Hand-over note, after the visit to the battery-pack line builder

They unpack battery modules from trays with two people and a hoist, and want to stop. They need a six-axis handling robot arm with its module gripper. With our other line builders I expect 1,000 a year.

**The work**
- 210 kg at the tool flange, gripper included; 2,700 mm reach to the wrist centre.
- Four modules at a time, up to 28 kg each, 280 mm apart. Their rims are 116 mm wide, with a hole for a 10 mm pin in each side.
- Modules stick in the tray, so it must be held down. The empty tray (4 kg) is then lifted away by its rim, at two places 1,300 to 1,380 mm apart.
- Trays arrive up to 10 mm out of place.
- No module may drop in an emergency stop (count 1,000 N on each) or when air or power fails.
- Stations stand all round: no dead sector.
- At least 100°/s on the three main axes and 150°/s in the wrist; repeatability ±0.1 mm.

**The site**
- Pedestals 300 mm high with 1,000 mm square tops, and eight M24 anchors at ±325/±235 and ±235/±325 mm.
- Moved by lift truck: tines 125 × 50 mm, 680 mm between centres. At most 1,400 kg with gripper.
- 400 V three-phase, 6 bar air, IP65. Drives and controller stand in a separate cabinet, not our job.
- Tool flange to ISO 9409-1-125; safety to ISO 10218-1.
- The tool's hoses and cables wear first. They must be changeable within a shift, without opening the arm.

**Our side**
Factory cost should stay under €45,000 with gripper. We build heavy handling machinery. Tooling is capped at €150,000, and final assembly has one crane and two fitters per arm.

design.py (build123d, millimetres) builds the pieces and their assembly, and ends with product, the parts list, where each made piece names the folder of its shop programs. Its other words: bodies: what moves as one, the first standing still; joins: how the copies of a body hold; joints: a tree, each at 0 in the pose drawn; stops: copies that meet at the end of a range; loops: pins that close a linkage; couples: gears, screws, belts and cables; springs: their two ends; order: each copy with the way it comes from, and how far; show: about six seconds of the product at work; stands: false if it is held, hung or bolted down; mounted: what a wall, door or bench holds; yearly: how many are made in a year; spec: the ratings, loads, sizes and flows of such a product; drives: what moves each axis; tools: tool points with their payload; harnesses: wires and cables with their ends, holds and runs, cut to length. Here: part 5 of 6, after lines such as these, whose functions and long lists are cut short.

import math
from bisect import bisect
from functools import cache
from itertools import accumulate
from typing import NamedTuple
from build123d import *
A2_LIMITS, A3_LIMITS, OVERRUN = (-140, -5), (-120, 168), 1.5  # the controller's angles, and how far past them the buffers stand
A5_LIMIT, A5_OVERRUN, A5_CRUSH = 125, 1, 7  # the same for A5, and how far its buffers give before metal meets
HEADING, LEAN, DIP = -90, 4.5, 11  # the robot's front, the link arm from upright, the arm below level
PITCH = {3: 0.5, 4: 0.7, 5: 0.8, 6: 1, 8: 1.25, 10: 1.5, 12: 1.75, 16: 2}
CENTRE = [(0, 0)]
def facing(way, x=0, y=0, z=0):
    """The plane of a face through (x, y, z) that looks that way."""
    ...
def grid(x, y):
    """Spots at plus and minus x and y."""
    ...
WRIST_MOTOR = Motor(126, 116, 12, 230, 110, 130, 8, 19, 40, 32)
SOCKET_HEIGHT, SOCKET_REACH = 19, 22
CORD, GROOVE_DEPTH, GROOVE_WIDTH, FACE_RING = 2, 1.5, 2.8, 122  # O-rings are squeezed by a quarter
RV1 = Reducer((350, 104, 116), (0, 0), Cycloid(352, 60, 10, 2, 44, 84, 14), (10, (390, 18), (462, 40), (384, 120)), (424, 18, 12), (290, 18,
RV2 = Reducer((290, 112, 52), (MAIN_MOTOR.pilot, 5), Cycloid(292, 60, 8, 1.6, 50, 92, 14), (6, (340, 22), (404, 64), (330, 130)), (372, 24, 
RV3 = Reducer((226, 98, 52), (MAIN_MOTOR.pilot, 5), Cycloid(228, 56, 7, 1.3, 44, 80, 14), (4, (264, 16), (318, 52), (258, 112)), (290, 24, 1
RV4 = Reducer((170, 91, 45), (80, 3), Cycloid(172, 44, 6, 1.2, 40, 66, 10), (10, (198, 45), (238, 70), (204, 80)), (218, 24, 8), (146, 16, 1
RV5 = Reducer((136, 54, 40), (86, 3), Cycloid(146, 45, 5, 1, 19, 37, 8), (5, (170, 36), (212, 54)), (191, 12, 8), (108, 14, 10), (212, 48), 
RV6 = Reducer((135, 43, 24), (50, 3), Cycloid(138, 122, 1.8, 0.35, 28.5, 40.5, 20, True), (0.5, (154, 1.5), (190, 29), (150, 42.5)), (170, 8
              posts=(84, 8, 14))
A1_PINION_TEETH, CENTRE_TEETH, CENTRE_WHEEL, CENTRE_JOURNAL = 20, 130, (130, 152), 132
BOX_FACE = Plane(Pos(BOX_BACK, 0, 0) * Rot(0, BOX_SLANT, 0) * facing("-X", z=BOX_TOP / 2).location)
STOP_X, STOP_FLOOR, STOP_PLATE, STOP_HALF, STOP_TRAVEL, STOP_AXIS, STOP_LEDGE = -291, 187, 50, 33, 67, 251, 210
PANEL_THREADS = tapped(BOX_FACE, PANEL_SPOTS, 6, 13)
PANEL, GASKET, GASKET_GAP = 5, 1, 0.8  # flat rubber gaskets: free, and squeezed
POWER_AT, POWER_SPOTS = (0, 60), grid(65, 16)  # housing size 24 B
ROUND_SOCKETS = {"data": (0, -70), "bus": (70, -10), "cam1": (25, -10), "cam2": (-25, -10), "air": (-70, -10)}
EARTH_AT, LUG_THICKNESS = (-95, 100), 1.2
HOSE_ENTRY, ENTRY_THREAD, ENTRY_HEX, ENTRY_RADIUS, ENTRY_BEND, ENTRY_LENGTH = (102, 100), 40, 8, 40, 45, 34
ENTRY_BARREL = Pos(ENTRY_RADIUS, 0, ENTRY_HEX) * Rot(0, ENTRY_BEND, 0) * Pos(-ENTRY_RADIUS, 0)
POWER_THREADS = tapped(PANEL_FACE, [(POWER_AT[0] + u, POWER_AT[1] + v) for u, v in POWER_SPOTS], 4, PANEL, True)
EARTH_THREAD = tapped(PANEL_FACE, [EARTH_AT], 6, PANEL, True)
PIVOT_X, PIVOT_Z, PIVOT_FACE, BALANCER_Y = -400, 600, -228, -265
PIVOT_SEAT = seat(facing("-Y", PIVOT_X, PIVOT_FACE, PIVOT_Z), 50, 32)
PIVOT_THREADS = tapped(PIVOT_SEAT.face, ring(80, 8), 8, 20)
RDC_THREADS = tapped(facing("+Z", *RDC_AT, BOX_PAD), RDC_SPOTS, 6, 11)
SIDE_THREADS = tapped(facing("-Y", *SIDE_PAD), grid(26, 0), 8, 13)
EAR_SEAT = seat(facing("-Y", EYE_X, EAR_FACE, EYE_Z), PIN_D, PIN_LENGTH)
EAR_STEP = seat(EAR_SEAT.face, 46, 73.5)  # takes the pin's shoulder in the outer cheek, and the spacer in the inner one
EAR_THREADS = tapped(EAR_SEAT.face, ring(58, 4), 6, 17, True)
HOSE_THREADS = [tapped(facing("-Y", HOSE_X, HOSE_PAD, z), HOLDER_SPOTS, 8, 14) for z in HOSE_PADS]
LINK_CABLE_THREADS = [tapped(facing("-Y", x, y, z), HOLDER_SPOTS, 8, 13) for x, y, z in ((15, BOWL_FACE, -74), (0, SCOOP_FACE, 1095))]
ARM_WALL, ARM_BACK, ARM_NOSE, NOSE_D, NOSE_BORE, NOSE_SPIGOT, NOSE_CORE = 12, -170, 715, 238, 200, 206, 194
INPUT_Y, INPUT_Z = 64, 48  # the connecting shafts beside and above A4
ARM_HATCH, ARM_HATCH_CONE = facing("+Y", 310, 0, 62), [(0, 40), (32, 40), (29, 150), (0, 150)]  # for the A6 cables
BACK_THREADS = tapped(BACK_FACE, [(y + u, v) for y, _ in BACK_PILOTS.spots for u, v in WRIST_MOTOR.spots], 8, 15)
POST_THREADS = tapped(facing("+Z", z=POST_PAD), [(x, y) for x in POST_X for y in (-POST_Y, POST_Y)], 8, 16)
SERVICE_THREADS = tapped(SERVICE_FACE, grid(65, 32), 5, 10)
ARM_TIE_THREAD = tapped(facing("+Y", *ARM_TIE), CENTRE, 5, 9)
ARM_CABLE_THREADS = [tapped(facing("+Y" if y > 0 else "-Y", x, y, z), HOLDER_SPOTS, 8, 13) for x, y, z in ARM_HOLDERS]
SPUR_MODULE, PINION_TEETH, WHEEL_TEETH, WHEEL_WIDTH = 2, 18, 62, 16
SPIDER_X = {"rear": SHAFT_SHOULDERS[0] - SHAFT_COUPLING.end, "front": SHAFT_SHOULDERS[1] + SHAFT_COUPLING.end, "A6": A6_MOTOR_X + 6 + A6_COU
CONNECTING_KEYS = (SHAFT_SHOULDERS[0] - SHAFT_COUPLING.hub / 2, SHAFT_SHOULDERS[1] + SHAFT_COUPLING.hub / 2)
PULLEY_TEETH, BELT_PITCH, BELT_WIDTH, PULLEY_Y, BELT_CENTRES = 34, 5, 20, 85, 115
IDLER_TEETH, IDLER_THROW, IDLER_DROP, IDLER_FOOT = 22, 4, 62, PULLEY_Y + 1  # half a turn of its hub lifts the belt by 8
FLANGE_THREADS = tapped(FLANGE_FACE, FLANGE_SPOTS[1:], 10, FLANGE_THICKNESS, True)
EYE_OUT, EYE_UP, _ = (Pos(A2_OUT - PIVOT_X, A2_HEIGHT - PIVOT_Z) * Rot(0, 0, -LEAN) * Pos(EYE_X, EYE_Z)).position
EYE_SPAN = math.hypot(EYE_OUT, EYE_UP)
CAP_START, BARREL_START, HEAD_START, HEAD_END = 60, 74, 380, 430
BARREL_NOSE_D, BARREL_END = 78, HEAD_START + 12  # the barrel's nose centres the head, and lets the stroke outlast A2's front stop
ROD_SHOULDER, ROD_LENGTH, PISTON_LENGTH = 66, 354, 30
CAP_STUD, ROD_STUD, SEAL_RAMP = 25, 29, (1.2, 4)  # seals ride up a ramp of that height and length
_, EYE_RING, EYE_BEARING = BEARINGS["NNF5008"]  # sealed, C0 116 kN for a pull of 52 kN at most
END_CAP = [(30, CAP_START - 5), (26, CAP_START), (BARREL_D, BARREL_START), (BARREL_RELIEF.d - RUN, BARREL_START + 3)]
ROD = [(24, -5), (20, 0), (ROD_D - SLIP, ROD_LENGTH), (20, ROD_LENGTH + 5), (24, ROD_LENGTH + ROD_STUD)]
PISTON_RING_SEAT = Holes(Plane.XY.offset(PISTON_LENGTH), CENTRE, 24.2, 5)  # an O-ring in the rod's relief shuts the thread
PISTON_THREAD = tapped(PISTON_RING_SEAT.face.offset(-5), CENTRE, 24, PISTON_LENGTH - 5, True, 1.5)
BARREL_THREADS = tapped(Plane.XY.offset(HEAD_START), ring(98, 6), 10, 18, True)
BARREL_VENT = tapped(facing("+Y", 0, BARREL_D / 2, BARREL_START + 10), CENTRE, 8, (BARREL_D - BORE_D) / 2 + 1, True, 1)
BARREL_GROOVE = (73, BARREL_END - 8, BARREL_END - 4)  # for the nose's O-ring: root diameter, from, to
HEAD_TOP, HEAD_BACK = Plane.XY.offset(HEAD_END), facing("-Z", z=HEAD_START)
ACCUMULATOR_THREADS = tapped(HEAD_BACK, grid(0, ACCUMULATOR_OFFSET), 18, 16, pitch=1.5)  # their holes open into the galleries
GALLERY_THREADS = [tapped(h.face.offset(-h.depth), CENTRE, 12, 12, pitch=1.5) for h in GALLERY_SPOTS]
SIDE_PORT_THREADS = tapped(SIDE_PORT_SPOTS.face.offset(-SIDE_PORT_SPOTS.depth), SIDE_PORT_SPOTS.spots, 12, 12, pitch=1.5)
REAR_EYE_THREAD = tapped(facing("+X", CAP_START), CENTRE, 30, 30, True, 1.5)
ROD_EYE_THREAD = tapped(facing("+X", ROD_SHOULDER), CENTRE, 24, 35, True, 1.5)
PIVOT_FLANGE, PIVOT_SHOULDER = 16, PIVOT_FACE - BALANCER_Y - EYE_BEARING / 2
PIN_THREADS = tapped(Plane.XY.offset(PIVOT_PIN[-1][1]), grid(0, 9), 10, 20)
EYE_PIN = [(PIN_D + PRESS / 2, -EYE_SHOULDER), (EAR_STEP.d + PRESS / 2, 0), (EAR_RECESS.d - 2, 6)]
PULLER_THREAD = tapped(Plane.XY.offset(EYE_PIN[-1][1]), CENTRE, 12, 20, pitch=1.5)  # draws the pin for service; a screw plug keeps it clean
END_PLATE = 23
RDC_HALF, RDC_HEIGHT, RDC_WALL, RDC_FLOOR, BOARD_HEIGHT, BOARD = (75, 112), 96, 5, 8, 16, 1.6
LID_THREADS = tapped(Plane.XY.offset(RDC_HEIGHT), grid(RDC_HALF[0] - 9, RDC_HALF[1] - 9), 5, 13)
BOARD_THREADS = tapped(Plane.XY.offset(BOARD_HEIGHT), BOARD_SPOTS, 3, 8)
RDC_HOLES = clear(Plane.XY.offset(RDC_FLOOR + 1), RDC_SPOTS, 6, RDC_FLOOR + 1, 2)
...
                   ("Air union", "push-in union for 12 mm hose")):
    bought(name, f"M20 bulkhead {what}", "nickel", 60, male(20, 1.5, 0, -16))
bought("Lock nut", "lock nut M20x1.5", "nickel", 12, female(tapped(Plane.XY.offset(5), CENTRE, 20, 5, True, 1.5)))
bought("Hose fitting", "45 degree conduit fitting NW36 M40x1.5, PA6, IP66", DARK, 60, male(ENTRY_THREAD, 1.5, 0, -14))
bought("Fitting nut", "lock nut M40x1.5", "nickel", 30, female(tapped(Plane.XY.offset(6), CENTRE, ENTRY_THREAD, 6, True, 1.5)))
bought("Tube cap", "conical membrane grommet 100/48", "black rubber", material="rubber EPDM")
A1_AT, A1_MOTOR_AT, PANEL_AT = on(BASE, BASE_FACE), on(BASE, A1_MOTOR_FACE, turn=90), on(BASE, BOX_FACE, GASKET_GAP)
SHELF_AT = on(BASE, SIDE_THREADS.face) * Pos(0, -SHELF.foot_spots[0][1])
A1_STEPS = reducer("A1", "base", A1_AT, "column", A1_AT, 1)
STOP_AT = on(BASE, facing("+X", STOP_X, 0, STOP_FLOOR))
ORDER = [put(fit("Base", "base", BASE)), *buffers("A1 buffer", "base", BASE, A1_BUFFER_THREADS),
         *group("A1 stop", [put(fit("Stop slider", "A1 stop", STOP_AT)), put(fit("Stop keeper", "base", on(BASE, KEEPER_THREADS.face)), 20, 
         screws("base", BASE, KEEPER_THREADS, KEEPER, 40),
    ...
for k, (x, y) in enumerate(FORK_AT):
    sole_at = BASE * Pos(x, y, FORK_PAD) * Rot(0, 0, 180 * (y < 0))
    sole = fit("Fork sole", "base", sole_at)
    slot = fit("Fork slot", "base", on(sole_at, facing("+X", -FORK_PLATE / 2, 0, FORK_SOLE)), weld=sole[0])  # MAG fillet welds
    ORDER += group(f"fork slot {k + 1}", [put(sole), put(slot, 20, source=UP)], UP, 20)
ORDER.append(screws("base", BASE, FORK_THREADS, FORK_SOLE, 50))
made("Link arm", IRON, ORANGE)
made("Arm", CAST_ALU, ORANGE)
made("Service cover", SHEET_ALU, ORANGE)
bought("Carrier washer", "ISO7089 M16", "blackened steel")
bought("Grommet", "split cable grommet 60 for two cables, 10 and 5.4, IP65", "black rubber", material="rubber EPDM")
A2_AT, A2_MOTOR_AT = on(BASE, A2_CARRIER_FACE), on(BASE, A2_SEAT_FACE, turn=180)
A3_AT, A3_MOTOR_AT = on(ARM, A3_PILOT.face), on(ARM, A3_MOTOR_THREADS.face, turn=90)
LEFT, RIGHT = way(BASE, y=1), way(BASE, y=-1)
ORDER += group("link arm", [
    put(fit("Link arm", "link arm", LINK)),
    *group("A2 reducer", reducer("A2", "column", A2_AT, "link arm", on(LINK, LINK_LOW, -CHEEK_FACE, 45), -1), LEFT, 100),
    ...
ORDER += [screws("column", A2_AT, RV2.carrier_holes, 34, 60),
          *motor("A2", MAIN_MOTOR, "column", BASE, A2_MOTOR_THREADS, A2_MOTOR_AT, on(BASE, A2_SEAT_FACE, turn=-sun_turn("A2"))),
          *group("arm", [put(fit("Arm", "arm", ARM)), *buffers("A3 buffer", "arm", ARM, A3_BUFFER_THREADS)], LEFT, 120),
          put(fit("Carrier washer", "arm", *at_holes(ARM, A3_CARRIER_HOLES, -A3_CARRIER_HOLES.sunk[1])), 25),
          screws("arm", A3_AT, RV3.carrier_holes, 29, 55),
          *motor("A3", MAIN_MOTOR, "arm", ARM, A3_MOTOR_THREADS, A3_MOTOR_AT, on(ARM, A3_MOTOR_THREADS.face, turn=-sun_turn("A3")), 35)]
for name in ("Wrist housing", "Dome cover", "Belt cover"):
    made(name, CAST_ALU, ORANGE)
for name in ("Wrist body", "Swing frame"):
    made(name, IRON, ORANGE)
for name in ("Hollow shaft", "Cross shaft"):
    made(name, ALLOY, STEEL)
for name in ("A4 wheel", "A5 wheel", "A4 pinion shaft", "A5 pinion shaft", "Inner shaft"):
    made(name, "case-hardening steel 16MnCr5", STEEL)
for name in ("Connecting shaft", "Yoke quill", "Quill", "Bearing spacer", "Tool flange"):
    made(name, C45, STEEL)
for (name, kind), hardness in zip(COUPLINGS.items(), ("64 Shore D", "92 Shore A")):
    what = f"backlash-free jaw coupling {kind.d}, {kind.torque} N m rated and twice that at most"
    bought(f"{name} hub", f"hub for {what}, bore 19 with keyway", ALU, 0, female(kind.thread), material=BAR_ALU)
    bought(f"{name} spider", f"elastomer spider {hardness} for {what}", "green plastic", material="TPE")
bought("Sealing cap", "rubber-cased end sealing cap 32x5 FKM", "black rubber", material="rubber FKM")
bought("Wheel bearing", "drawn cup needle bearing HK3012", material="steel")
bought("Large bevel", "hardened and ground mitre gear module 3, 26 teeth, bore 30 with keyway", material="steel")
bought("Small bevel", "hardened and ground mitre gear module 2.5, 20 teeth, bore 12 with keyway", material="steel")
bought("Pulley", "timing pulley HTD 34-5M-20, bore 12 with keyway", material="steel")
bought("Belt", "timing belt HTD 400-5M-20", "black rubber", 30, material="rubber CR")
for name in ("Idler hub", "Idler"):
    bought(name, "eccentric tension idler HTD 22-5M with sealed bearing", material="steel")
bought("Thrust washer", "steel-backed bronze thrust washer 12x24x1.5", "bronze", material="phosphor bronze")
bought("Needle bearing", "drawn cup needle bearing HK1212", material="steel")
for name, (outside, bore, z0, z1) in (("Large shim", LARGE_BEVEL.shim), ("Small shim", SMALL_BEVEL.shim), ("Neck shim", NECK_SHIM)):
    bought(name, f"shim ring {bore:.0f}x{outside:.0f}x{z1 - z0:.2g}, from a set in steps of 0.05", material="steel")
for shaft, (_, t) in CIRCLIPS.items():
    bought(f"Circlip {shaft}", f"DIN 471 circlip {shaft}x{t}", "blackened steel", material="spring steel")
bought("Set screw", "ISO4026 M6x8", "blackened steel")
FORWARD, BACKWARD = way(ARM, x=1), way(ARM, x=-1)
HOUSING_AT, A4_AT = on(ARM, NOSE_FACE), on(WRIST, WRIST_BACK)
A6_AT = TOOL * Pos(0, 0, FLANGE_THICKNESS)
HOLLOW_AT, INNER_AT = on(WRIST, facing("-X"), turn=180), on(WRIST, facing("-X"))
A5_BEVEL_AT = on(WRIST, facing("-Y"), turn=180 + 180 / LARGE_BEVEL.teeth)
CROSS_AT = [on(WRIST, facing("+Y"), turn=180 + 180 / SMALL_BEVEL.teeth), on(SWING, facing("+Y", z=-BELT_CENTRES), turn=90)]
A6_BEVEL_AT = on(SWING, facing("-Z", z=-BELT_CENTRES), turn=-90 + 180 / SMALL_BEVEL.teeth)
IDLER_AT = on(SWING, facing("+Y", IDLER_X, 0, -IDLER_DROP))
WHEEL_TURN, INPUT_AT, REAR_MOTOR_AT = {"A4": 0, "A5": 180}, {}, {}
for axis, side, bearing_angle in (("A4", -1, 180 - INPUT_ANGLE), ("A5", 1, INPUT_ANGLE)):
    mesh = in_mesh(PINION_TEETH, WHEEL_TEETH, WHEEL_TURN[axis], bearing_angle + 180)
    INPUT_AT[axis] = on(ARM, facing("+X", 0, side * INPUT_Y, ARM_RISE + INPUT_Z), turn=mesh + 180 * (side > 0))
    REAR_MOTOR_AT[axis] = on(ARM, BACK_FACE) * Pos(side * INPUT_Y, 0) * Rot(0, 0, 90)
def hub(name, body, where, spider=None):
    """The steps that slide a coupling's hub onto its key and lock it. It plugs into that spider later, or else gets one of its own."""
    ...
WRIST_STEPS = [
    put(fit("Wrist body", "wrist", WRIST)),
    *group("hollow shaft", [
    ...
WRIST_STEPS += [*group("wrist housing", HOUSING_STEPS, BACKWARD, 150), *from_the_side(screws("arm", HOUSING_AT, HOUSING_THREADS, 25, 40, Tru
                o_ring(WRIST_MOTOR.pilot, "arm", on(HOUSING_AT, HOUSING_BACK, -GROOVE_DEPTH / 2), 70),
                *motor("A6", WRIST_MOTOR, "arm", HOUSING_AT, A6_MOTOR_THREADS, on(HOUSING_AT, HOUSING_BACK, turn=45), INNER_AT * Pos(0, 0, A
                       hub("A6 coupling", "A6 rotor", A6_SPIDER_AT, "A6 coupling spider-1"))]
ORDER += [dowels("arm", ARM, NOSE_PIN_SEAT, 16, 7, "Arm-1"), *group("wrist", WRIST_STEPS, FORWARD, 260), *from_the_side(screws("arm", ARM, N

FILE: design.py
for k, (axis, where) in enumerate(INPUT_AT.items()):
    rotor = f"{axis} rotor"
    (shaft,) = fit("Connecting shaft", rotor, where)
    front, rear = (where * Pos(0, 0, SPIDER_X[name]) for name in ("front", "rear"))
    steps = [put([shaft]), *(key(19, rotor, where, z, shaft) for z in CONNECTING_KEYS), *hub("Coupling", rotor, front * FLIP, f"Coupling spider-{k + 1}"), *hub("Coupling", rotor, rear)]
    ORDER += [{"group": f"{axis} shaft", "steps": steps},  # its front hub is lifted over the rear rest, and the funnel leads it into the spider
              put([f"@{axis} shaft"], path=[way(ARM, x=-180), way(ARM, y=6 * (-1) ** k, z=5), way(ARM, x=-720)])]
    ORDER.append(o_ring(WRIST_MOTOR.pilot, "arm", REAR_MOTOR_AT[axis] * Pos(0, 0, -GROOVE_DEPTH / 2), 20))
    ORDER += motor(axis, WRIST_MOTOR, "arm", ARM, BACK_THREADS._replace(spots=BACK_THREADS.spots[4 * k:4 * k + 4]), REAR_MOTOR_AT[axis], where * Pos(0, 0, ARM_BACK) * FLIP,
                   hub_steps=hub("Coupling", rotor, rear * FLIP, steps[-1]["put"][0]))

# ---------------------------------------------------------------- counterbalance
made("Barrel", S355, BLACK)
made("Barrel flange", S355, BLACK)
made("End cap", S355, BLACK, male(30, 1.5, CAP_START - CAP_STUD, CAP_START - 5))
made("Rear eye", S355, BLACK, female(REAR_EYE_THREAD))
made("Cylinder head", IRON, BLACK)
made("Piston rod", ALLOY, "chrome", male(24, 1.5, -ROD_STUD, -5), male(24, 1.5, ROD_LENGTH + 5, ROD_LENGTH + ROD_STUD))
made("Piston", IRON, STEEL, female(PISTON_THREAD))
made("Rod eye", IRON, BLACK, female(ROD_EYE_THREAD))
made("Pivot pin", ALLOY, STEEL)
made("Eye pin", ALLOY, STEEL, female(PULLER_THREAD))
made("Eye spacer", S355, STEEL)
made("End plate", MILD, "blackened steel")
bought("Piston seal", "hydraulic piston seal 63x53x8", "black rubber", 10, material="rubber NBR")
bought("Rod seal", "hydraulic rod seal 36x46x8", "black rubber", 7, material="rubber NBR")
bought("Rod boot", "ribbed snap-in rod boot 36 with wiper lip", "black rubber", 40, material="rubber NBR")
bought("Accumulator", "diaphragm accumulator 0.95 l 400 bar", BLACK, 4200, male(18, 1.5, 0, -11))
bought("Fill coupling", "fill and test coupling M12x1.5 with check valve and cap, 400 bar", ZINC, 45, male(12, 1.5, 0, -8))
bought("Rupture disc", "reverse-buckling rupture disc M12x1.5 with splash cap, bursts at 400 bar", "brass", 35, male(12, 1.5, 0, -8))  # hot, the oil reaches 70% of that
bought("Pressure gauge", "pressure gauge 50, 400 bar, liquid-filled, back entry M12x1.5", "nickel", 140, male(12, 1.5, 0, -8))
bought("Breather", "breather M8x1, bore 5, with sintered bronze filter", "brass", 15, male(8, 1, 0, -5))

BALANCER = BASE * Pos(PIVOT_X, BALANCER_Y, PIVOT_Z) * Rot(0, -math.degrees(math.atan2(EYE_UP, EYE_OUT)), 0)
CYLINDER, ALONG = on(BALANCER, facing("+X")), way(BALANCER, x=1)
PISTON_Z = EYE_SPAN - ROD_SHOULDER - ROD_LENGTH - PISTON_LENGTH
REAR_EYE_AT, ROD_EYE_AT = on(BALANCER, facing("-Y")), on(BALANCER, facing("-Y", EYE_SPAN), turn=180)
PIVOT_PIN_AT = on(BASE, PIVOT_SEAT.face)
REAR_BEARING_AT, ROD_BEARING_AT = (at * Pos(0, 0, -EYE_BEARING / 2) for at in (REAR_EYE_AT, ROD_EYE_AT))
ORDER += [put(fit("Pivot pin", "column", PIVOT_PIN_AT), 35), screws("column", BASE, PIVOT_THREADS, 8, 25),
          put(fit("Eye spacer", "link arm", on(LINK, EAR_STEP.face, -EAR_STEP.depth)), 100)]
ORDER += [{"group": "counterbalance", "steps": [
    put(fit("Barrel", "cylinder", CYLINDER)), put(fit("End cap", "cylinder", CYLINDER, weld="Barrel-1"), -15),
    put(fit("Rear eye", "cylinder", REAR_EYE_AT), 40, source=way(BALANCER, x=-1)),  # both eyes and the piston are screwed home with strong locking compound
    put(fit("Barrel flange", "cylinder", CYLINDER, weld="Barrel-1"), 35),  # MAG welds all round, a fillet of 8 behind the flange; then the bore is honed, and the flange tapped in line with the eye
    put([*fit("Bearing NNF5008 inner", "column", REAR_BEARING_AT), *fit("Bearing NNF5008 outer", "cylinder", REAR_BEARING_AT, press="Rear eye-1")], -60),
    *group("piston rod", [put(fit("Piston rod", "rod", CYLINDER * Pos(0, 0, PISTON_Z + PISTON_LENGTH))),
                          o_ring(ROD[1][0], "rod", CYLINDER * Pos(0, 0, PISTON_Z + PISTON_LENGTH - PISTON_RING_SEAT.depth / 2), -35, 2.5),
                          put(fit("Piston", "rod", CYLINDER * Pos(0, 0, PISTON_Z)), -35), put(fit("Piston seal", "rod", CYLINDER * Pos(0, 0, PISTON_Z)), -25)], ALONG, 320),
    o_ring(BARREL_GROOVE[0], "cylinder", CYLINDER * Pos(0, 0, sum(BARREL_GROOVE[1:]) / 2), 140, 3),
    *group("cylinder head", [put(fit("Cylinder head", "cylinder", CYLINDER)),
                             # the seal is folded to a kidney shape, pushed down the bore and springs open in its groove
                             put(fit("Rod seal", "cylinder", CYLINDER, snap="Cylinder head-1"), 25),
                             put(fit("Rod boot", "cylinder", on(CYLINDER, HEAD_TOP), snap="Cylinder head-1"), 15)], ALONG, 140),
    screws("cylinder", CYLINDER, BARREL_THREADS, 39, 55),
    put(fit("Rod eye", "rod", ROD_EYE_AT), 35, source=ALONG),
    put([*fit("Bearing NNF5008 inner", "link arm", ROD_BEARING_AT, press="Eye pin-1"), *fit("Bearing NNF5008 outer", "rod", ROD_BEARING_AT, press="Rod eye-1")], 45),
    *(put(fit(name, "cylinder", at), 12) for name, at in zip(("Fill coupling", "Pressure gauge"), at_holes(CYLINDER, SIDE_PORT_THREADS))),
    *(put(fit(name, "cylinder", on(CYLINDER, threads.face)), 12) for name, threads in (("Breather", BARREL_VENT), ("Rupture disc", GALLERY_THREADS[1]))),
    plug("cylinder", CYLINDER, GALLERY_THREADS[0]),
    put(fit("Accumulator", "cylinder", *at_holes(CYLINDER, ACCUMULATOR_THREADS)), 15)]},
    {**put(["@counterbalance"], 220, source=RIGHT), "turn": {"at": point(BALANCER), "axis": LEFT, "angle": 14}},  # onto the rear pin, then up into the fork
    put(fit("Eye pin", "link arm", on(LINK, EAR_SEAT.face)), 160), screws("link arm", LINK, EAR_THREADS, EYE_PIN[-1][1], 20), plug("link arm", place_of("Eye pin-1"), PULLER_THREAD),
    put(fit("End plate", "column", PIVOT_PIN_AT * Pos(0, 0, PIVOT_SHOULDER + EYE_BEARING)), 30), screws("column", PIVOT_PIN_AT, PIN_THREADS, END_PLATE + 0.5, 40)]

# ---------------------------------------------------------------- resolver box, connector plate and conduit holders
made("Resolver box", CAST_ALU, BLACK)
made("Box lid", SHEET_ALU, BLACK)
made("Resolver board", "FR4", "green plastic")
bought("Gland", "split EMC cable gland M25x1.5, brass, with slit insert and screen contacts for seven cables, IP65", "nickel", 90, male(25, 1.5, 0, -8))
bought("Sealing washer", "bonded sealing washer 6.7x10x1", ZINC, material="steel")
bought("Earth nut", "ISO4032 M6", "brass")
RDC = on(BASE, RDC_THREADS.face)
ORDER += [put(fit("Resolver box", "column", RDC), 20), put(fit("Sealing washer", "column", *at_holes(RDC, RDC_HOLES, -RDC_HOLES.sunk[1])), 100),
          screws("column", BASE, RDC_THREADS, RDC_FLOOR, 16), put(fit("Gland", "column", on(RDC, GLAND_THREAD.face)), 12),
          put(fit("Resolver board", "column", on(RDC, BOARD_THREADS.face)), 100), screws("column", RDC, BOARD_THREADS, BOARD, 8),
          put(fit("Hose shelf", "column", SHELF_AT), 20), screws("column", BASE, SIDE_THREADS, SHELF.t, 16)]
for k, (name, kind) in enumerate((("hose shelf", SHELF_HOSE), ("loom shelf", LOOM))):
    ORDER += holder(name, kind, "column", SHELF_AT, SHELF.leg_holes._replace(spots=SHELF.leg_spots[2 * k:2 * k + 2]))
for kinds, body, frame, patterns in (({"hose low": HOSE, "hose high": ELBOW_HOSE}, "link arm", LINK, HOSE_THREADS),
                                     ({"loom low": LOOM, "loom high": SCOOP_LOOM}, "link arm", LINK, LINK_CABLE_THREADS),
                                     ({"loom right": ELBOW_LOOM, "loom left": LOOM}, "arm", ARM, ARM_CABLE_THREADS)):
    for (name, kind), threads in zip(kinds.items(), patterns):
        ORDER += holder(name, kind, body, frame, threads)
ORDER += [*ties(["arm back"], "arm", ARM, ARM_TIE_THREAD, 10), put(fit("Grommet", "arm", on(ARM, ARM_HATCH), snap="Arm-1"), 25)]
PANEL_SOCKETS = {name: fit(BULKHEADS[name], "base", PANEL_AT * Pos(*at, PANEL))[0] for name, at in ROUND_SOCKETS.items()}
ENTRY_AT = PANEL_AT * Pos(*HOSE_ENTRY, PANEL)
PANEL_STEPS = [put(fit("Connector plate", "base", PANEL_AT)), put(fit("Power socket", "base", PANEL_AT * Pos(*POWER_AT, PANEL)), 20), screws("base", PANEL_AT, POWER_THREADS, 5, 10),
               put(list(PANEL_SOCKETS.values()), 20), put(fit("Lock nut", "base", *(PANEL_AT * Pos(*at, -5) for at in ROUND_SOCKETS.values())), -15),
               put(fit("Hose fitting", "base", ENTRY_AT), 20), put(fit("Fitting nut", "base", PANEL_AT * Pos(*HOSE_ENTRY, -6)), -15),
               PANEL_EARTH := screws("base", PANEL_AT, EARTH_THREAD._replace(face=facing("-Z", *EARTH_AT), spots=CENTRE), LUG_THICKNESS, 20),
               *(put(fit("Earth nut", "base", *at_holes(PANEL_AT, EARTH_THREAD, lift)), 20) for lift in (0, 5.2))]  # the site's earth lead goes between the two

# ---------------------------------------------------------------- hose retractor
made("Post", BAR_ALU, ALU)
made("Retractor plate", SHEET_ALU, BLACK)
made("End block", SHEET_ALU, BLACK)
made("Guide tube", PROFILE_ALU, ALU)
made("Hose slider", ACETAL, DARK)
made("Retractor spring", "spring steel", STEEL)
made("Retractor hood", SHEET_ALU, BLACK)
bought("Hose guide", "bell-mouthed snap-in conduit guide NW36, PA6", DARK, 45, material="PA6")
bought("Hose ring", "split conduit clamp ring NW36, PA6", DARK, 40)
RETRACTOR = on(ARM, POST_THREADS.face, POST_LENGTH)
BLOCK_AT = [on(RETRACTOR, facing("+X", RETRACTOR_X[0], 0, RETRACTOR_PLATE)), on(RETRACTOR, facing("-X", RETRACTOR_X[1], 0, RETRACTOR_PLATE), turn=180)]
GUIDE_AT = BLOCK_AT[0] * Pos(0, HOSE_HEIGHT, BLOCK - GUIDE_INSET)
ORDER += [
    put(fit("Post", "arm", *at_holes(ARM, POST_THREADS)), 20), put(fit("Retractor plate", "arm", RETRACTOR), 15), screws("arm", ARM, POST_THREADS, POST_LENGTH + RETRACTOR_PLATE, 60),
    put(fit("End block", "arm", BLOCK_AT[0]), -15), screws("arm", RETRACTOR, PLATE_THREADS[0], BLOCK, 30), put(fit("Guide tube", "arm", GUIDE_AT), 490),
    *group("slider", [put(fit("Hose slider", "slider", GUIDE_AT)), put(fit("Hose ring", "slider", on(GUIDE_AT, SLIDER_THREADS.face)), 45),
                      screws("slider", GUIDE_AT, SLIDER_THREADS, HOSE_RING, 25)], FORWARD, 490),
    put(fit("Retractor spring", "arm", GUIDE_AT * Pos(0, 0, SLIDER_LENGTH)), 430),
    put(fit("End block", "arm", BLOCK_AT[1]), -15), screws("arm", RETRACTOR, PLATE_THREADS[1], BLOCK, 30), put(fit("Retractor hood", "arm", BLOCK_AT[0]), 120, source=way(ARM, z=1)),
    *(screws("arm", at, threads, HOOD, 10) for at in BLOCK_AT for threads in HOOD_THREADS),
    *(put(fit("Hose guide", "arm", at * Pos(0, HOSE_HEIGHT), snap=f"End block-{k}"), -25) for k, at in enumerate(BLOCK_AT, 1))]

# ---------------------------------------------------------------- gripper
made("Flange collar", SHEET_ALU, BLACK)
made("Hose rod", C45, "blackened steel")
made("Adapter flange", S355, ZINC)
made("Adapter tube", S355, ZINC)
made("Saddle plate", SHEET_ALU, BLACK)
made("Gripper beam", PROFILE_ALU, BLACK)
made("End jaw", PROFILE_ALU, ALU)
for name in ("Frame cheek", "Window bracket"):
    made(name, BAR_ALU, ALU)
made("Finger", "aluminium 7075-T6", ALU)
for name in ("Top plate", "Sub plate", "Cross plate", "Carriage plate", "Camera bracket", "Valve bracket", "Stop bracket"):
    made(name, SHEET_ALU, ALU)
made("Push tip", ACETAL, DARK)
made("Jaw", ACETAL, "#d8b48c plastic")
PUSHER = "single-acting pneumatic cylinder 63x100, spring return, 6 bar"
CLAMP = f"parallel gripper with pneumatic cylinder 40 and rack and pinion, 2x{CLAMP_STROKE} stroke, closed by spring, with spring-set lock {LOCK_FORCE} N on a port of its own, 6 bar"
END_CLAMP = f"wide parallel gripper with pneumatic cylinder 16 and rack and pinion, 2x{END_STROKE} stroke, closed by spring, 6 bar"
SLIDE_UNIT = f"single-acting guided pneumatic cylinder {REACH_BORE}x{REACH_STROKE}, spring return, 6 bar"
LINEAR_UNIT = f"linear unit 100 with two carriages, left and right lead screw Tr{SPINDLE_D}x{SPINDLE_LEAD}, and stepper motor with fieldbus controller, 24 V 36 W 1 N m"
bought("Rail", LINEAR_UNIT, ALU, 3600, female(RAIL_THREADS))
bought("Carriage", LINEAR_UNIT, "#8a7d74 paint", 1100, female(CARRIAGE_THREADS))
for name, finish, grams in (("Rail guide", "blackened steel", 1600), ("Rail cover", ALU, 800), ("Rail end", "white paint", 360), ("Lead screw", "blackened steel", 1100), ("Rail drive", ALU, 3400)):
    bought(name, LINEAR_UNIT, finish, grams)
bought("Slide unit", SLIDE_UNIT, ALU, 2600, *map(female, REACH_PORTS))
bought("Slide yoke", SLIDE_UNIT, STEEL, 750, female(YOKE_THREADS))
bought("Air fitting", "push-in fitting M5 for 6 mm hose", "nickel", 6, male(5, PITCH[5], 0, -4))
bought("Frame washer", "ISO7089 M8", "blackened steel")
bought("Port plug", "ISO4026 M5x6", "blackened steel")
bought("Push cylinder", PUSHER, ALU, 1100, female(PUSH_THREADS))
bought("Push rod", PUSHER, "chrome", 650, male(10, 1.5, PUSH_ROD_END, PUSH_ROD_END - 20))
bought("Clamp body", CLAMP, "#55504e paint", 1500, female(CLAMP_SWITCH_THREAD), female(LOCK_THREAD))
bought("Clamp slide", CLAMP, BLACK, 380, female(CLAMP_THREADS))
bought("Clamp lock", CLAMP, "nickel", 200, stud(LOCK_THREAD))
bought("End clamp", END_CLAMP, ALU, 750, female(END_PORT))
bought("End slide", END_CLAMP, STEEL, 130, female(END_THREADS))
bought("End stop", "adjustable stop M20x1.5 with pin and buffer", ZINC, 220, male(20, 1.5, -15, 55))
bought("Clamp switch", "magnetic proximity sensor M8x1, 24 V PNP, with lead", "nickel", 15, male(8, 1, 0, -10))
bought("Ball holder", "ball-jointed conduit holder NW36 with rod clamp 25", DARK, 420)
bought("Beam plug", "ribbed tube plug 60x60, TPE", DARK, 30, material="TPE")
bought("Camera", "GigE camera with lens, PoE 48 V 4 W", BLACK, 420)
bought("Ring light", "LED ring light 140, 24 V 12 W", BLACK, 380, female(LIGHT_THREADS))

bought("Diffuser", PIECES["Ring light"]["bought"], "white plastic", 50)
bought("Valve island", "valve island, sixteen 3/2 valves, four of them behind a regulator, with fieldbus node, bus outlet and four inputs, 24 V 15 W", "#d9d5c8 plastic", 1900, female(ISLAND_THREADS))
bought("Regulator", PIECES["Valve island"]["bought"], "#2f6f9f plastic", 120)

COLLAR_AT = TOOL * Pos(0, 0, 2) * Rot(0, 0, ROD_ANGLE)
HOSE_ROD_AT = on(COLLAR_AT, facing("+X", z=-TANG / 2))
BALL_HOLDER_AT = HOSE_ROD_AT * Pos(0, 0, BALL_AT) * Rot(0, 0, -BALL_TILT)
SADDLE_AT, RAIL_AT, DOWN = TOOL * Pos(0, 0, FRAME_TOP), TOOL * Pos(0, 0, FRAME_FLOOR), way(TOOL, z=-1)
TOP_PLATE_AT, SUB_PLATE_AT = (at * Pos(0, 0, -FRAME_PLATE) for at in (SADDLE_AT, RAIL_AT))
STOP_BRACKET_AT = on(SUB_PLATE_AT, SUB_STOP_THREADS.face, turn=180) * Pos(0, -STOP_BRACKET.foot_spots[0][1])
END_STOP_AT = on(STOP_BRACKET_AT, STOP_BRACKET.back) * Pos(0, STOP_BRACKET.window[1])
VALVE_BRACKET_AT = SADDLE_AT * Pos(VALVE_BRACKET.foot_spots[0][1], ISLAND_Y) * Rot(0, 0, 90)
ISLAND = on(VALVE_BRACKET_AT, VALVE_BRACKET.back) * Pos(0, ISLAND_AT, -VALVE_BRACKET.t) * Rot(0, 180, 0)
CYLINDERS, AIR_PORTS, CAMERAS, LIGHTS, TOOL_JOINTS, TOOL_COUPLES = {}, {}, [], [], [], []
BOTH_WAYS = (Rot(0, 0, 0), Rot(0, 0, 180))


def jaw_pair(name, parent, where, axis, stroke, racks):
    """Two slides that racks and a pinion move toward each other."""
    TOOL_JOINTS.extend(slide(body, parent, body, on(where * turn, axis) * FLIP, (0, stroke)) for body, turn in zip((name, f"{name} mate"), BOTH_WAYS))
    TOOL_COUPLES.append(couple(f"{name} mate", name, 1, *racks, unit=True))


def clamp(name, where):
    """A parallel gripper with a finger on each of its slides."""
    sides = [(body, where * turn) for body, turn in zip((name, f"{name} mate"), BOTH_WAYS)]
    slides = [fit("Clamp slide", *side)[0] for side in sides]
    (case,) = fit("Clamp body", "tool", where)
    CYLINDERS[name], AIR_PORTS[name] = [case, slides[0]], (case, on(where, CLAMP_PORT, FITTING))
    jaw_pair(name, "tool", where, RACK_AXIS, CLAMP_STROKE, slides)
    steps = [put([case, *fit("Clamp lock", "tool", where), *slides]), dowels("tool", where, CLAMP_PIN_SEAT, 16, 6, case),
             put(fit("Clamp switch", "tool", on(where, CLAMP_SWITCH_THREAD.face)), 14)]
    for body, at in sides:
        finger_at = on(at, CLAMP_THREADS.face, turn=180)
        jaw_at = finger_at * Pos(-JAW / 2, -JAW_DROP) * Rot(0, 90, 0)
        (finger,) = fit("Finger", body, finger_at)
        steps += [*group(finger.lower(), [put([finger]), dowels(body, finger_at, FINGER_PIN_SEAT, 50, 39, finger), put(fit("Jaw", body, jaw_at), 42, source=way(jaw_at, x=1)),
                                          screws(body, jaw_at, JAW_THREADS, FINGER_SECTION[1], 30)], way(finger_at, z=1), 15),
                  screws(body, at, CLAMP_THREADS, FINGER_SECTION[1], 30)]
    return steps


def end_clamp(name, parent, where):
    """An upright parallel gripper with a toothed jaw at each end."""
    sides = [(body, where * turn) for body, turn in zip((name, f"{name} mate"), BOTH_WAYS)]
    parts = [*fit("End clamp", parent, where), *(fit("End slide", *side)[0] for side in sides)]
    CYLINDERS[name] = parts[:2]
    jaw_pair(name, parent, where, END_AXIS, END_STROKE, parts[1:])
    steps = [put(parts), air_fitting(name, parent, on(where, END_PORT.face))]
    for body, at in sides:
        steps += [put(fit("End jaw", body, on(at, END_THREADS.face, turn=180)), 15), screws(body, at, END_THREADS, END_JAW_HEIGHT - END_JAW_HOLES.sunk[1], 70)]
    return steps


def air_fitting(name, body, where):
    copies = fit("Air fitting", body, where)
    AIR_PORTS[name] = (copies[0], where * Pos(0, 0, FITTING))
    return put(copies, 8)


def outrigger(k, carriage_at):
    """What a carriage bears. Both slide units point to the rear, and take their air on the inner side."""
    body, reach, name = f"carriage {k + 1}", f"reach {k + 1}", f"end clamp {k + 1}"
    plate_at = on(carriage_at, CARRIAGE_THREADS.face)
    bracket_at = on(plate_at, CARRIAGE_PLATE_THREADS.face) * BOTH_WAYS[k]
    unit_at = on(bracket_at, BRACKET_THREADS.face)
    CYLINDERS[reach] = [*fit("Slide unit", body, unit_at), *fit("Slide yoke", reach, unit_at)]
    TOOL_JOINTS.extend([slide(body, "tool", body, on(carriage_at, SPINDLE_AXIS), (0, CARRIAGE_STROKE)), slide(reach, body, reach, on(unit_at, REACH_AXIS), (0, REACH_STROKE))])
    grip = lambda holes: holes.depth - holes.sunk[1]
    return [put(fit("Carriage plate", body, plate_at), 15), screws(body, carriage_at, CARRIAGE_THREADS, grip(CARRIAGE_PLATE_HOLES), 20),
            put(fit("Window bracket", body, bracket_at), 15), {**screws(body, plate_at, CARRIAGE_PLATE_THREADS, grip(BRACKET_HOLES), 30), "travel": 70},
            put(CYLINDERS[reach], 15), screws(body, bracket_at, BRACKET_THREADS, grip(REACH_HOLES), 70),
            air_fitting(reach, body, on(unit_at, REACH_PORTS[k].face)), put(fit("Port plug", body, on(unit_at, REACH_PORTS[1 - k].face)), 10),
            *group(name, end_clamp(name, reach, on(unit_at, YOKE_THREADS.face) * BOTH_WAYS[k]), way(TOOL, x=-1), 15), screws(reach, unit_at, YOKE_THREADS, grip(END_HOLES), 40)]


(tube,) = fit("Adapter tube", "tool", TOOL)
flanges = fit("Adapter flange", "tool", TOOL * Pos(0, 0, -ADAPTER_PLATE), TOOL * Pos(0, 0, ADAPTER_PLATE - ADAPTER_LENGTH) * FLIP, weld=tube)  # MAG welds fill the bevels, under a fillet of 5 by 10
CARRIAGE_AT = [RAIL_AT * turn * Pos(0, -OUTRIGGER_Y) for turn in BOTH_WAYS]
GRIPPER_STEPS = [
    put(fit("Sub plate", "tool", SUB_PLATE_AT)),
    put([*(fit(name, "tool", RAIL_AT)[0] for name in ("Rail", "Rail cover", "Rail drive")), *fit("Rail end", "tool", *(RAIL_AT * turn for turn in BOTH_WAYS)),
         *fit("Rail guide", "tool", *(RAIL_AT * Pos(*spot) for spot in grid(RAIL_GUIDE_X, 0))), *fit("Lead screw", "lead screw", RAIL_AT),
         *(fit("Carriage", f"carriage {k}", at)[0] for k, at in enumerate(CARRIAGE_AT, 1))], 20),
    screws("tool", RAIL_AT, RAIL_THREADS, FRAME_PLATE, 25), put(fit("Gripper beam", "tool", RAIL_AT), 20), screws("tool", RAIL_AT, BEAM_THREADS[0], FRAME_PLATE, 25),
    *(put(fit("Beam plug", "tool", on(RAIL_AT, facing(way_out, BEAM_X, 0, FRAME_GAP / 2), BEAM_HALF), press="Gripper beam-1"), 25) for way_out in ("-Y", "+Y")),
    put(fit("Frame cheek", "tool", *(RAIL_AT * Pos(FRAME_CHEEK_X, y) for y in FRAME_CHEEK_Y)), 20), put(fit("Top plate", "tool", TOP_PLATE_AT), 20),
    screws("tool", RAIL_AT, BEAM_THREADS[1], FRAME_PLATE, 25), put(fit("Frame washer", "tool", *at_holes(SUB_PLATE_AT, SUB_CHEEK_HOLES)), 15),
    screws("tool", SUB_PLATE_AT, SUB_CHEEK_HOLES._replace(d=8), FRAME_WASHER[3], 90), dowels("tool", TOP_PLATE_AT, TOP_SADDLE_SEATS, 20, 9, "Top plate-1")]
for k, y in enumerate(CROSS_Y):
    plate_at = SADDLE_AT * Pos(0, y)
    push_at = [plate_at * Pos(x, 0, CROSS_PLATE) for x, _ in grid(PUSH_X, 0)]
    bench, tips = [put(fit("Cross plate", "tool", plate_at))], []
    for j, where in enumerate(push_at):
        name = f"pusher {2 * k + j + 1}"
        CYLINDERS[name] = [*fit("Push cylinder", "tool", where), *fit("Push rod", name, where)]
        AIR_PORTS[name] = (CYLINDERS[name][0], where * Pos(0, 0, PUSH_LENGTH + FITTING))
        TOOL_JOINTS.append(slide(name, "tool", name, where * FLIP, (0, PUSH_STROKE)))
        bench.append(put(CYLINDERS[name], 240))
        tips += fit("Push tip", name, where * Pos(0, 0, PUSH_ROD_END))
    bench += [screws("tool", push_at, PUSH_THREADS, CROSS_PLATE, 30), *ties((f"rear {k + 1}", f"front {k + 1}"), "tool", plate_at, CROSS_TIE_THREADS, 8, 90)]
    GRIPPER_STEPS += [*group(f"pushers {k + 1}", bench, way(TOOL, z=1), 240), put(tips, -25)]
GRIPPER_STEPS.append(screws("tool", TOP_PLATE_AT, TOP_CROSS_THREADS, CROSS_PLATE, 30))
GRIPPER_STEPS += [*group("end stop", [put(fit("End stop", "tool", END_STOP_AT)), put(fit("Lock nut", "tool", END_STOP_AT), -25),
                                      put(fit("Stop bracket", "tool", STOP_BRACKET_AT), 25, source=way(END_STOP_AT, z=-1)),
                                      put(fit("Lock nut", "tool", END_STOP_AT * Pos(0, 0, -STOP_BRACKET.t - 5)), -15)], DOWN, 15),
                  screws("tool", SUB_PLATE_AT, SUB_STOP_THREADS, STOP_BRACKET.t, 20)]
for k, y in enumerate(CLAMP_Y, 1):
    GRIPPER_STEPS += group(f"clamp {k}", clamp(f"clamp {k}", SUB_PLATE_AT * Pos(0, y)), DOWN, 15)
GRIPPER_STEPS.append(screws("tool", SUB_PLATE_AT, SUB_CLAMP_THREADS, CLAMP_HOLES.depth - CLAMP_HOLES.sunk[1], 70))
for k, where in enumerate(CARRIAGE_AT):
    GRIPPER_STEPS += outrigger(k, where)
for k, y in enumerate(CAMERA_Y):
    bracket_at = on(TOOL, CAMERA_THREADS.face) * Pos(y, CAMERA_BRACKET.foot_spots[0][1]) * Rot(0, 0, 180)
    camera_at, light_at = bracket_at * Pos(0, -CAMERA_AT, CAMERA_BRACKET.t), on(bracket_at, CAMERA_BRACKET.back) * Pos(0, LIGHT_AT)
    CAMERAS += fit("Camera", "tool", camera_at)
    LIGHTS += fit("Ring light", "tool", light_at)
    GRIPPER_STEPS += group(f"camera {k + 1}", [
        put(fit("Camera bracket", "tool", bracket_at)), put([LIGHTS[k], *fit("Diffuser", "tool", light_at)], 15),
        screws("tool", light_at, LIGHT_THREADS, CAMERA_BRACKET.t, 12)], way(TOOL, x=1), 15)
GRIPPER_STEPS += [put(CAMERAS, 15), screws("tool", TOOL, CAMERA_THREADS, CAMERA_BRACKET.t + CAMERA_FOOT, 20), put(fit("Valve bracket", "tool", VALVE_BRACKET_AT), 15),
                  screws("tool", TOP_PLATE_AT, TOP_VALVE_THREADS, VALVE_BRACKET.t, 16), put([*fit("Valve island", "tool", ISLAND), *fit("Regulator", "tool", ISLAND)], 15), screws("tool", ISLAND, ISLAND_THREADS, VALVE_BRACKET.t, 16)]
ORDER += [put(fit("Flange collar", "tool", COLLAR_AT, clamp="Tool flange-1"), -30), screws("tool", COLLAR_AT, COLLAR_CLAMP_THREAD, 18 + SLIT / 2, 35),
          put(fit("Hose rod", "tool", HOSE_ROD_AT), 25, source=DOWN), screws("tool", COLLAR_AT, COLLAR_THREADS, TANG, 30),
          put(fit("Ball holder", "tool", BALL_HOLDER_AT, clamp="Hose rod-1"), 230),
          *group("adapter", [put([tube]), *(put([flange], 10) for flange in flanges)], DOWN, 20),
          *from_the_side(screws("tool", TOOL, FLANGE_THREADS, ADAPTER_PLATE, 30), TOOL),  # a long bit reaches them through the lower flange's holes
          *group("saddle", [put(fit("Saddle plate", "tool", SADDLE_AT)), dowels("tool", SADDLE_AT, SADDLE_PIN_SEAT, 24, 9, "Saddle plate-1")], DOWN, 20),
          screws("tool", SADDLE_AT, SADDLE_BOLT_HOLES._replace(d=10), -SADDLE_BOLT_HOLES.sunk[1], 40),
          *from_the_side(put(fit("Nut M10", "tool", *(at * FLIP for at in at_holes(SADDLE_AT, SADDLE_BOLT_HOLES, -SADDLE - ADAPTER_PLATE))), 14), TOOL),
          *group("gripper", GRIPPER_STEPS, DOWN, 30), screws("tool", TOP_PLATE_AT, TOP_SADDLE_THREADS, SADDLE, 35),
          put(fit("Panel gasket", "base", on(BASE, BOX_FACE)), 20), *group("connector plate", PANEL_STEPS, way(PANEL_AT, z=1), 30),
          screws("base", BASE, PANEL_THREADS, PANEL + GASKET_GAP, 16)]

# ---------------------------------------------------------------- gaskets and lids
for name in ("Belt gasket", "Panel gasket"):
    made(name, "rubber NBR", "black rubber")
for name in ("Service gasket", "Lid gasket"):
    made(name, "foam", "black rubber")  # closed-cell EPDM

ORDER += [*lid("Service cover", "Service gasket", "arm", ARM, SERVICE_THREADS), *lid("Box lid", "Lid gasket", "column", RDC, LID_THREADS)]

# ================================================================ joints and drives
A2_NOW, A3_NOW, A5_NOW = LEAN - 90, 90 + DIP - LEAN, 90 - DIP
A6_NOW = -180
PAID_OUT = {"after": {"slider": SLIDER_STROKE}}  # toward the ends of its ranges, the wrist draws the hose out of the retractor
JOINTS = [  # the controller keeps the ranges; buffers stand 1 to 2 degrees behind both ends of A1, A2, A3 and A5
    hinge("A1", "base", "column", A1_AT, (-185, 185)),
    hinge("A2", "column", "link arm", A2_AT * FLIP, A2_LIMITS, A2_NOW),
    hinge("A3", "link arm", "arm", A3_AT * FLIP, A3_LIMITS, A3_NOW),
    hinge("A4", "arm", "wrist", A4_AT * FLIP, (-350, 350)) | PAID_OUT,
    hinge("A5", "wrist", "swing", on(WRIST, facing("+Y")), (-A5_LIMIT, A5_LIMIT), A5_NOW) | PAID_OUT,
    hinge("A6", "swing", "tool", A6_AT, (-350, 350), A6_NOW) | PAID_OUT,
    hinge("A1 centre gear", "column", "A1 centre gear", A1_AT),
    hinge("A1 rotor", "column", "A1 rotor", A1_MOTOR_AT),
    hinge("A2 rotor", "column", "A2 rotor", A2_MOTOR_AT),
    hinge("A3 rotor", "arm", "A3 rotor", A3_MOTOR_AT),
    hinge("A4 input", "arm", "A4 input", A4_AT * FLIP),
    *(hinge(f"{axis} rotor", "arm", f"{axis} rotor", where) for axis, where in INPUT_AT.items()),
    hinge("hollow shaft", "wrist", "hollow shaft", HOLLOW_AT),
    hinge("A5 input", "wrist", "A5 input", A5_BEVEL_AT),
    hinge("A6 rotor", "wrist", "A6 rotor", INNER_AT),
    hinge("cross shaft 1", "wrist", "cross shaft 1", CROSS_AT[0]),
    hinge("cross shaft 2", "swing", "cross shaft 2", CROSS_AT[1]),
    hinge("idler", "swing", "idler", IDLER_AT),
    hinge("A6 input", "swing", "A6 input", A6_BEVEL_AT),
    *GEAR_JOINTS,
    hinge("cylinder", "column", "cylinder", REAR_EYE_AT),
    slide("rod", "cylinder", "rod", CYLINDER, (END_CAP[-1][1] - PISTON_Z, BARREL_END - PISTON_LENGTH - PISTON_Z)),
    slide("slider", "arm", "slider", GUIDE_AT, (0, SLIDER_STROKE)),
    slide("A1 stop", "base", "A1 stop", on(STOP_AT, facing("+X")), (-STOP_TRAVEL, STOP_TRAVEL)),  # it lies free, and the column's dog pushes it aside from 170 degrees on
    *TOOL_JOINTS, hinge("lead screw", "tool", "lead screw", on(RAIL_AT, SPINDLE_AXIS))]
SPUR_RATIO = WHEEL_TEETH / PINION_TEETH
# The A5 and A6 drives pass through A4, and A6's through A5, so the controller turns their motors with those axes too. Each follows its own axis here
COUPLES = [
    *GEAR_COUPLES, *TOOL_COUPLES,
    couple("lead screw", "carriage 1", 360 / SPINDLE_LEAD, "Lead screw-1", "Carriage-1", unit=True),
    couple("carriage 2", "lead screw", SPINDLE_LEAD / 360, "Carriage-2", "Lead screw-1", unit=True),
    couple("A1 centre gear", "A1 crank 1", -RV1.cranks.planet / RV1.cranks.sun - 1 / RV1.stage.pins, "A1 centre gear-1", "A1 crankshaft-1", unit=True),
    couple("A1 rotor", "A1 centre gear", -CENTRE_TEETH / A1_PINION_TEETH, "A1 reducer input-1", "A1 centre gear-1", unit=True),
    *(couple(f"{axis} rotor", f"{axis} crank 1", rv.cranks.planet / rv.cranks.sun, f"{axis} reducer input-1", f"{axis} crankshaft-1", unit=True) for axis, rv in (("A2", RV2), ("A3", RV3))),
    couple("A4 input", "A4", 1 - RV4.stage.pins, "A4 reducer input-1", "A4 reducer carrier-1", unit=True),
    couple("A5 input", "A5", -RV5.stage.pins, "A5 cycloid disc-1", "A5 reducer case-1", unit=True),
    couple("A6 input", "A6", RV6.stage.pins - 1, "A6 reducer input-1", "A6 reducer carrier-1", unit=True),
    couple("A4 rotor", "A4 input", -SPUR_RATIO, "A4 pinion shaft-1", "A4 wheel-1"),
    couple("hollow shaft", "A5 input", -1, "Large bevel-1", "Large bevel-2"),
    couple("A5 rotor", "hollow shaft", SPUR_RATIO, "A5 pinion shaft-1", "A5 wheel-1"),
    couple("cross shaft 2", "A6 input", -1, "Small bevel-3", "Small bevel-4"),
    couple("cross shaft 1", "cross shaft 2", 1, "Pulley-1", "Pulley-2", belt="Belt-1"),
    couple("idler", "cross shaft 2", PULLEY_TEETH / IDLER_TEETH, "Idler-1", "Pulley-2", belt="Belt-1"),
    couple("A6 rotor", "cross shaft 1", -1, "Small bevel-1", "Small bevel-2")]
# At full reach, weight and payload ask 11,600 N m of A2; the counterbalance leaves 4,100 of it to the drive.
# Rated torque lasts up to 3,000 rpm of the motor. Top speed is kept for the second or so that a move takes, on the motors' threefold overload:
# 4,680 rpm on the main axes (1.5 N m/A: 400 V at 4,400 rpm, then a weakened field), 4,440 rpm and 345 V in the wrist (1.29 N m/A).
# An emergency stop (1,000 N on each module) asks up to 4,000 N m of A4 or A5. The drives are off then: their brakes slip, and their reducers bear five times the rated 1,200.
RATINGS = {"A1": (4700, 11000, 120), "A2": (5740, 14000, 104), "A3": (5000, 12000, 112), "A4": (1060, 2450, 179), "A5": (1100, 2500, 172), "A6": (700, 1500, 220)}
DRIVES = [{"joint": axis, "by": DRIVEN_BY[axis], "rated": rated, "peak": peak, "speed": speed, "brake": True, **({"with": "A4"} if axis in ("A5", "A6") else {})}
          for axis, (rated, peak, speed) in RATINGS.items()]
AIR_FORCES = {"pusher": (400, 480), "clamp": (200, 250), "reach": (90, 120), "end clamp": (80, 100)}
DRIVES += [{"joint": name, "by": parts, **dict(zip(("rated", "peak"), AIR_FORCES[name[:-2]])), "speed": 200} for name, parts in CYLINDERS.items()]
DRIVES.append({"joint": "carriage 1", "by": ["Rail drive-1", "Lead screw-1"], "rated": 300, "peak": 600, "speed": 40})

# ================================================================ wiring
# Rails, all from the controller's cabinet, whose two-channel stop circuit takes the torque off the drives and drops the brakes:
#   motors, 400 V three-phase, one drive channel each: A1 to A3 18 A, A4 to A6 7 A; power socket, motor cable, M23 socket
#   brakes, 24 V, 1 A each, one brake output each: two more cores of the motor cable
#   resolver board, 24 V 0.3 A, and its RS-485 link: data cable. It feeds and reads the six resolvers and winding sensors through the resolver cables
#   tool, 24 V 3.2 A, and fieldbus: bus cable to the valve island, which switches twelve cylinders, four locks and two ring lights (0.5 A each), and reads four clamp switches;
#     from its outlet both go on to the linear unit's motor (1.5 A)
#   cameras, PoE 48 V 0.1 A each: one network cable each
#   air, 6 bar: supply hose to the valve island. The pushers get 1.8 bar. The clamps close and lock by spring, so they keep their load if air or power fails
# The cabinet limits each motor's current and fuses the 24 V rails at 4 A; the resolver board has a 0.5 A fuse of its own.
# Each clamp's lock has a valve of its own: it is freed before the clamp moves, and set again only once its switch reports the jaws shut.
# Each motor's earth core also earths the casting that it is screwed to. One earth wire bridges A1, and another goes on over A2 to the link arm, which has no motor.
# Each resolver winding has a twisted pair and a difference amplifier of its own, and the gland lands the seven cables' screens on the box.
# A1 twists the trunk's free length by 178 degrees a metre, or by 270 if only what stands on the axis gives; its cables and wire are rated for 360.
# The dress pack wears, so it is a harness of its own that runs outside the robot, from the connector plate to the gripper.
AXES, TORSION = list(RATINGS), "for torsion of 360 deg/m"
MOTOR_CORES = (("U", "black"), ("V", "brown"), ("W", "grey"), ("PE", "green-yellow"), ("BRAKE+", "red 1 mm2"), ("BRAKE-", "blue 1 mm2"))
MOTOR_PINS = (1, 2, 6, 3, 4, 5)
RESOLVER_CORES = (("EXC", "white"), ("GND", "brown"), ("SIN{}P", "green"), ("SIN{}N", "yellow"), ("COS{}P", "grey"), ("COS{}N", "pink"), ("TEMP{}", "blue"), ("GND", "red"))
DATA_CORES = (("+24V", "brown"), ("GND", "blue"), ("RS485A", "white"), ("RS485B", "black"))
NETWORK_CORES = ("white", "orange", "white", "blue", "white", "green", "white", "brown")
BUS_CORES = (("TOOL24V", "brown", 3.2), ("BUSA", "white", 0.1), ("TOOL0V", "blue", 3.2), ("BUSB", "black", 0.1))
BUS_SUPPLY = 1  # mm2 of the 24 V pair in the dress pack, and of the crimp contacts in its two plugs


def end(copy, by, where, **more):
    """A plug or terminal that leaves along the place's z."""
    return {"on": copy, "by": by, "at": point(where), "out": way(where, z=1), **more}


def motor_plug(axis, k):
    copy = SOCKETS[axis][k]
    return end(copy, ("M23 6", "M23 8")[k], on(place_of(copy), facing("+Y", 0, SOCKET_REACH, SOCKET_HEIGHT)), keyed="by its insert and the length of its lead",
               **({} if k else {"mm2": 6}))


def panel_plug(name, by):
    return end(PANEL_SOCKETS[name], by, on(place_of(PANEL_SOCKETS[name]), facing("-Z", z=-16)), keyed="by its coding and a tag")


def earth_lug(step, turn, k=0):
    where = place_of(step["put"][k]) * Pos(0, 0, -LUG_THICKNESS) * Rot(0, 0, turn)
    return end(step["put"][k], "ring M6", on(where, facing("+X")), row=way(where, z=1))


def led(frame, *points):
    return [point(frame, *p) for p in points]


def covered(cover, *via):
    return {"via": list(via), "cover": cover}


def motor_cable(k, mm2, d, amps):
    cores = [[net if net == "PE" else f"{AXES[k]} {net}", str(4 * k + n if n <= 4 else 20 + 2 * k + n), str(pin), colour, load]
             for n, ((net, colour), pin, load) in enumerate(zip(MOTOR_CORES, MOTOR_PINS, (amps, amps, amps, 0, 1, 1)), 1)]
    return {"kind": f"6x{mm2} screened robot cable 600 V {TORSION}", "d": d, "from": "power", "to": f"{AXES[k]} motor", "cores": cores}


def held(*names):
    return {name: HOLDS[name] for name in names}


HOLDS["gland"] = {"by": "Gland-1", "at": point(place_of("Gland-1"), z=14), "along": way(place_of("Gland-1"), z=1)}
HOLDS["fork"] = {"at": point(BASE, -325, 118, 750), "along": way(BASE, x=1)}
HOLDS["slider"] = {"by": "Hose ring-1", "at": point(GUIDE_AT, z=SLIDER_LENGTH / 2), "along": way(GUIDE_AT, z=1)}
HOLDS["ball"] = {"by": "Ball holder-1", "at": point(BALL_HOLDER_AT, BALL_OFFSET), "along": way(BALL_HOLDER_AT, y=1)}
HOLDS["entry"] = {"by": "Hose fitting-1", "at": point(ENTRY_AT * ENTRY_BARREL, z=ENTRY_LENGTH - 10), "along": way(ENTRY_AT * ENTRY_BARREL, z=1)}
HOLDS.update({f"{kind} grommet": {"by": "Grommet-1", "at": point(place_of("Grommet-1"), *spot, 102), "along": way(place_of("Grommet-1"), z=1)} for kind, (_, spot) in GROMMET_BORES.items()})
SLEEVE, CONDUIT = "black sleeve", "conduit 36"
TOOL_LINES = {"bus": ("M12 4", "node"), "cam1": ("M12 8", "camera 1"), "cam2": ("M12 8", "camera 2"), "air": ("fitting", "inlet")}  # plug, and end on the gripper


def tool_line(name, start, stop):
    ends = {"from": start, "to": stop}
    if name == "air":
        return {"kind": f"blue PU hose 12x8, robot grade {TORSION}", "d": 12, **ends}
    if name == "bus":
        return {"kind": f"4x0.5 screened twisted-pair robot cable {TORSION}", "d": 7.2, **ends,
                "cores": [[net, str(n), str(n), f"{colour} {BUS_SUPPLY} mm2" if net.startswith("TOOL") else colour, amps] for n, (net, colour, amps) in enumerate(BUS_CORES, 1)]}
    return {"kind": f"Cat6 robot cable {TORSION}", "d": 6, **ends, "cores": [[f"LAN{name[-1]}_{n}", str(n), str(n), colour, 0.1] for n, colour in enumerate(NETWORK_CORES, 1)]}


CABLE_SET = {
    "name": "Cable set", "after": "Grommet-1",
    "ends": {"power": end("Power socket-1", "heavy-duty 36", on(place_of("Power socket-1"), facing("-Z", z=-12)), row=way(PANEL_AT, x=1), amps=40, after="@connector plate"),
             "data": panel_plug("data", "M12 4"),
             "base earth": earth_lug(PANEL_EARTH, 90), "column earth": earth_lug(COLUMN_EARTH, 0), "deck earth": earth_lug(COLUMN_EARTH, 180, 1), "link earth": earth_lug(LINK_EARTH, 110),
             **{f"{axis} {kind}": motor_plug(axis, k) for axis in AXES for k, kind in enumerate(("motor", "resolver"))},
             **{f"J{k}": {"board": "Resolver board-1", "ref": f"J{k}", "keyed": "by a tag and the length of its lead"} for k in range(1, 8)}},
    "holds": held("base", "deck", "lane", "fork", "gland", "loom shelf", "loom low", "loom high", "loom right", "loom left", "arm back", "motor grommet", "resolver grommet"),
    "runs": [
        # base and column
        covered(SLEEVE, "power", 137, "base"), ["data", 235, "base"], ["base earth", 255, *led(BASE, (-400, -70, 40)), "base"],
        covered(SLEEVE, "base", 1040, *led(BASE, (-100, 0, 78), (-15, 0, 130), (0, 0, 240), (0, 0, 560)), "deck"),
        ["deck", 550, *led(BASE, (15, -25, 920), (35, -55, 860), (35, -70, 590)), "column earth"],
        ["deck", 670, *led(BASE, (0, 10, 930), (-50, 60, 975), (-100, 80, 920)), "A1 motor"],
        ["deck", 780, *led(BASE, (0, 15, 950), (-15, 80, 965), (-10, 115, 885), (0, 112, 745), (45, 100, 660), (150, 85, 630), (215, 105, 626)), "A2 motor"],
        covered(SLEEVE, "deck", 940, *led(BASE, (10, 20, 945), (35, 90, 950), (45, 135, 860), (45, 135, 720), (30, 130, 610), (-10, 128, 565), (-70, 118, 552)), "lane"),
        ["deck earth", 80, "lane"], ["loom low", 225, *led(LINK, (30, -262, 10), (70, -245, 10)), "link earth"],
        covered(SLEEVE, "lane", 335, *led(BASE, (-215, 115, 565), (-235, 112, 660), (-270, 118, 738)), "fork"), covered(SLEEVE, "fork", 88, "gland"),
        ["fork", 235, *led(BASE, (-280, 120, 770), (-245, 118, 830), (-195, 108, 840)), "A1 resolver"],
        ["fork", 630, *led(BASE, (-260, 132, 745), (-150, 140, 700), (20, 110, 660), (160, 85, 665)), "A2 resolver"],
        *(["gland", length, f"J{k}"] for k, length in enumerate((180, 175, 180, 215, 210, 215, 145), 1)),
        covered(SLEEVE, "lane", 880, *led(BASE, (-240, 100, 540), (-310, 50, 500), (-320, -50, 410), (-290, -220, 395), (-180, -350, 440)), "loom shelf"),
        # through the link arm to the four motors on the arm
        covered(SLEEVE, "loom shelf", 600, *led(BASE, (130, -365, 430), (260, -330, 385), (345, -275, 440)), "loom low"),
        covered(SLEEVE, "loom low", 1205, *led(LINK, (10, -275, 100), (0, -310, 400), (0, -320, 800), (-20, -295, 1000)), "loom high"),
        covered(SLEEVE, "loom high", 520, *led(ARM, (35, -375, 0), (100, -420, 40), (195, -405, 70), (255, -320, 95)), "loom right"),
        covered(SLEEVE, "loom right", 600, *led(ARM, (269, -165, 90), (272, -135, 20), (280, -60, -35), (270, 60, -35), (220, 145, 20)), "loom left"),
        *(["loom left", 595, *led(ARM, (185, 200, 215), (110, 270, 190)), f"A3 {kind}"] for kind in ("motor", "resolver")),
        covered(SLEEVE, "loom left", 410, *led(ARM, (180, 158, 190), (100, 158, 210), (-40, 160, 180)), "arm back"),
        *(["arm back", length, *led(ARM, (-225, 165, 130), (-215, 150, 45), (-170, y + 50, 30), (-185, y, 75)), f"{axis} {kind}"]
          for axis, y, length in (("A4", -INPUT_Y, 500), ("A5", INPUT_Y, 390)) for kind in ("motor", "resolver")),
        *(["loom left", 385, *led(ARM, (235, 185, 200), (300, 215, 150), (310, 170, 62)), f"{kind} grommet", length, f"A6 {kind}"] for kind, length in (("motor", 190), ("resolver", 180)))],
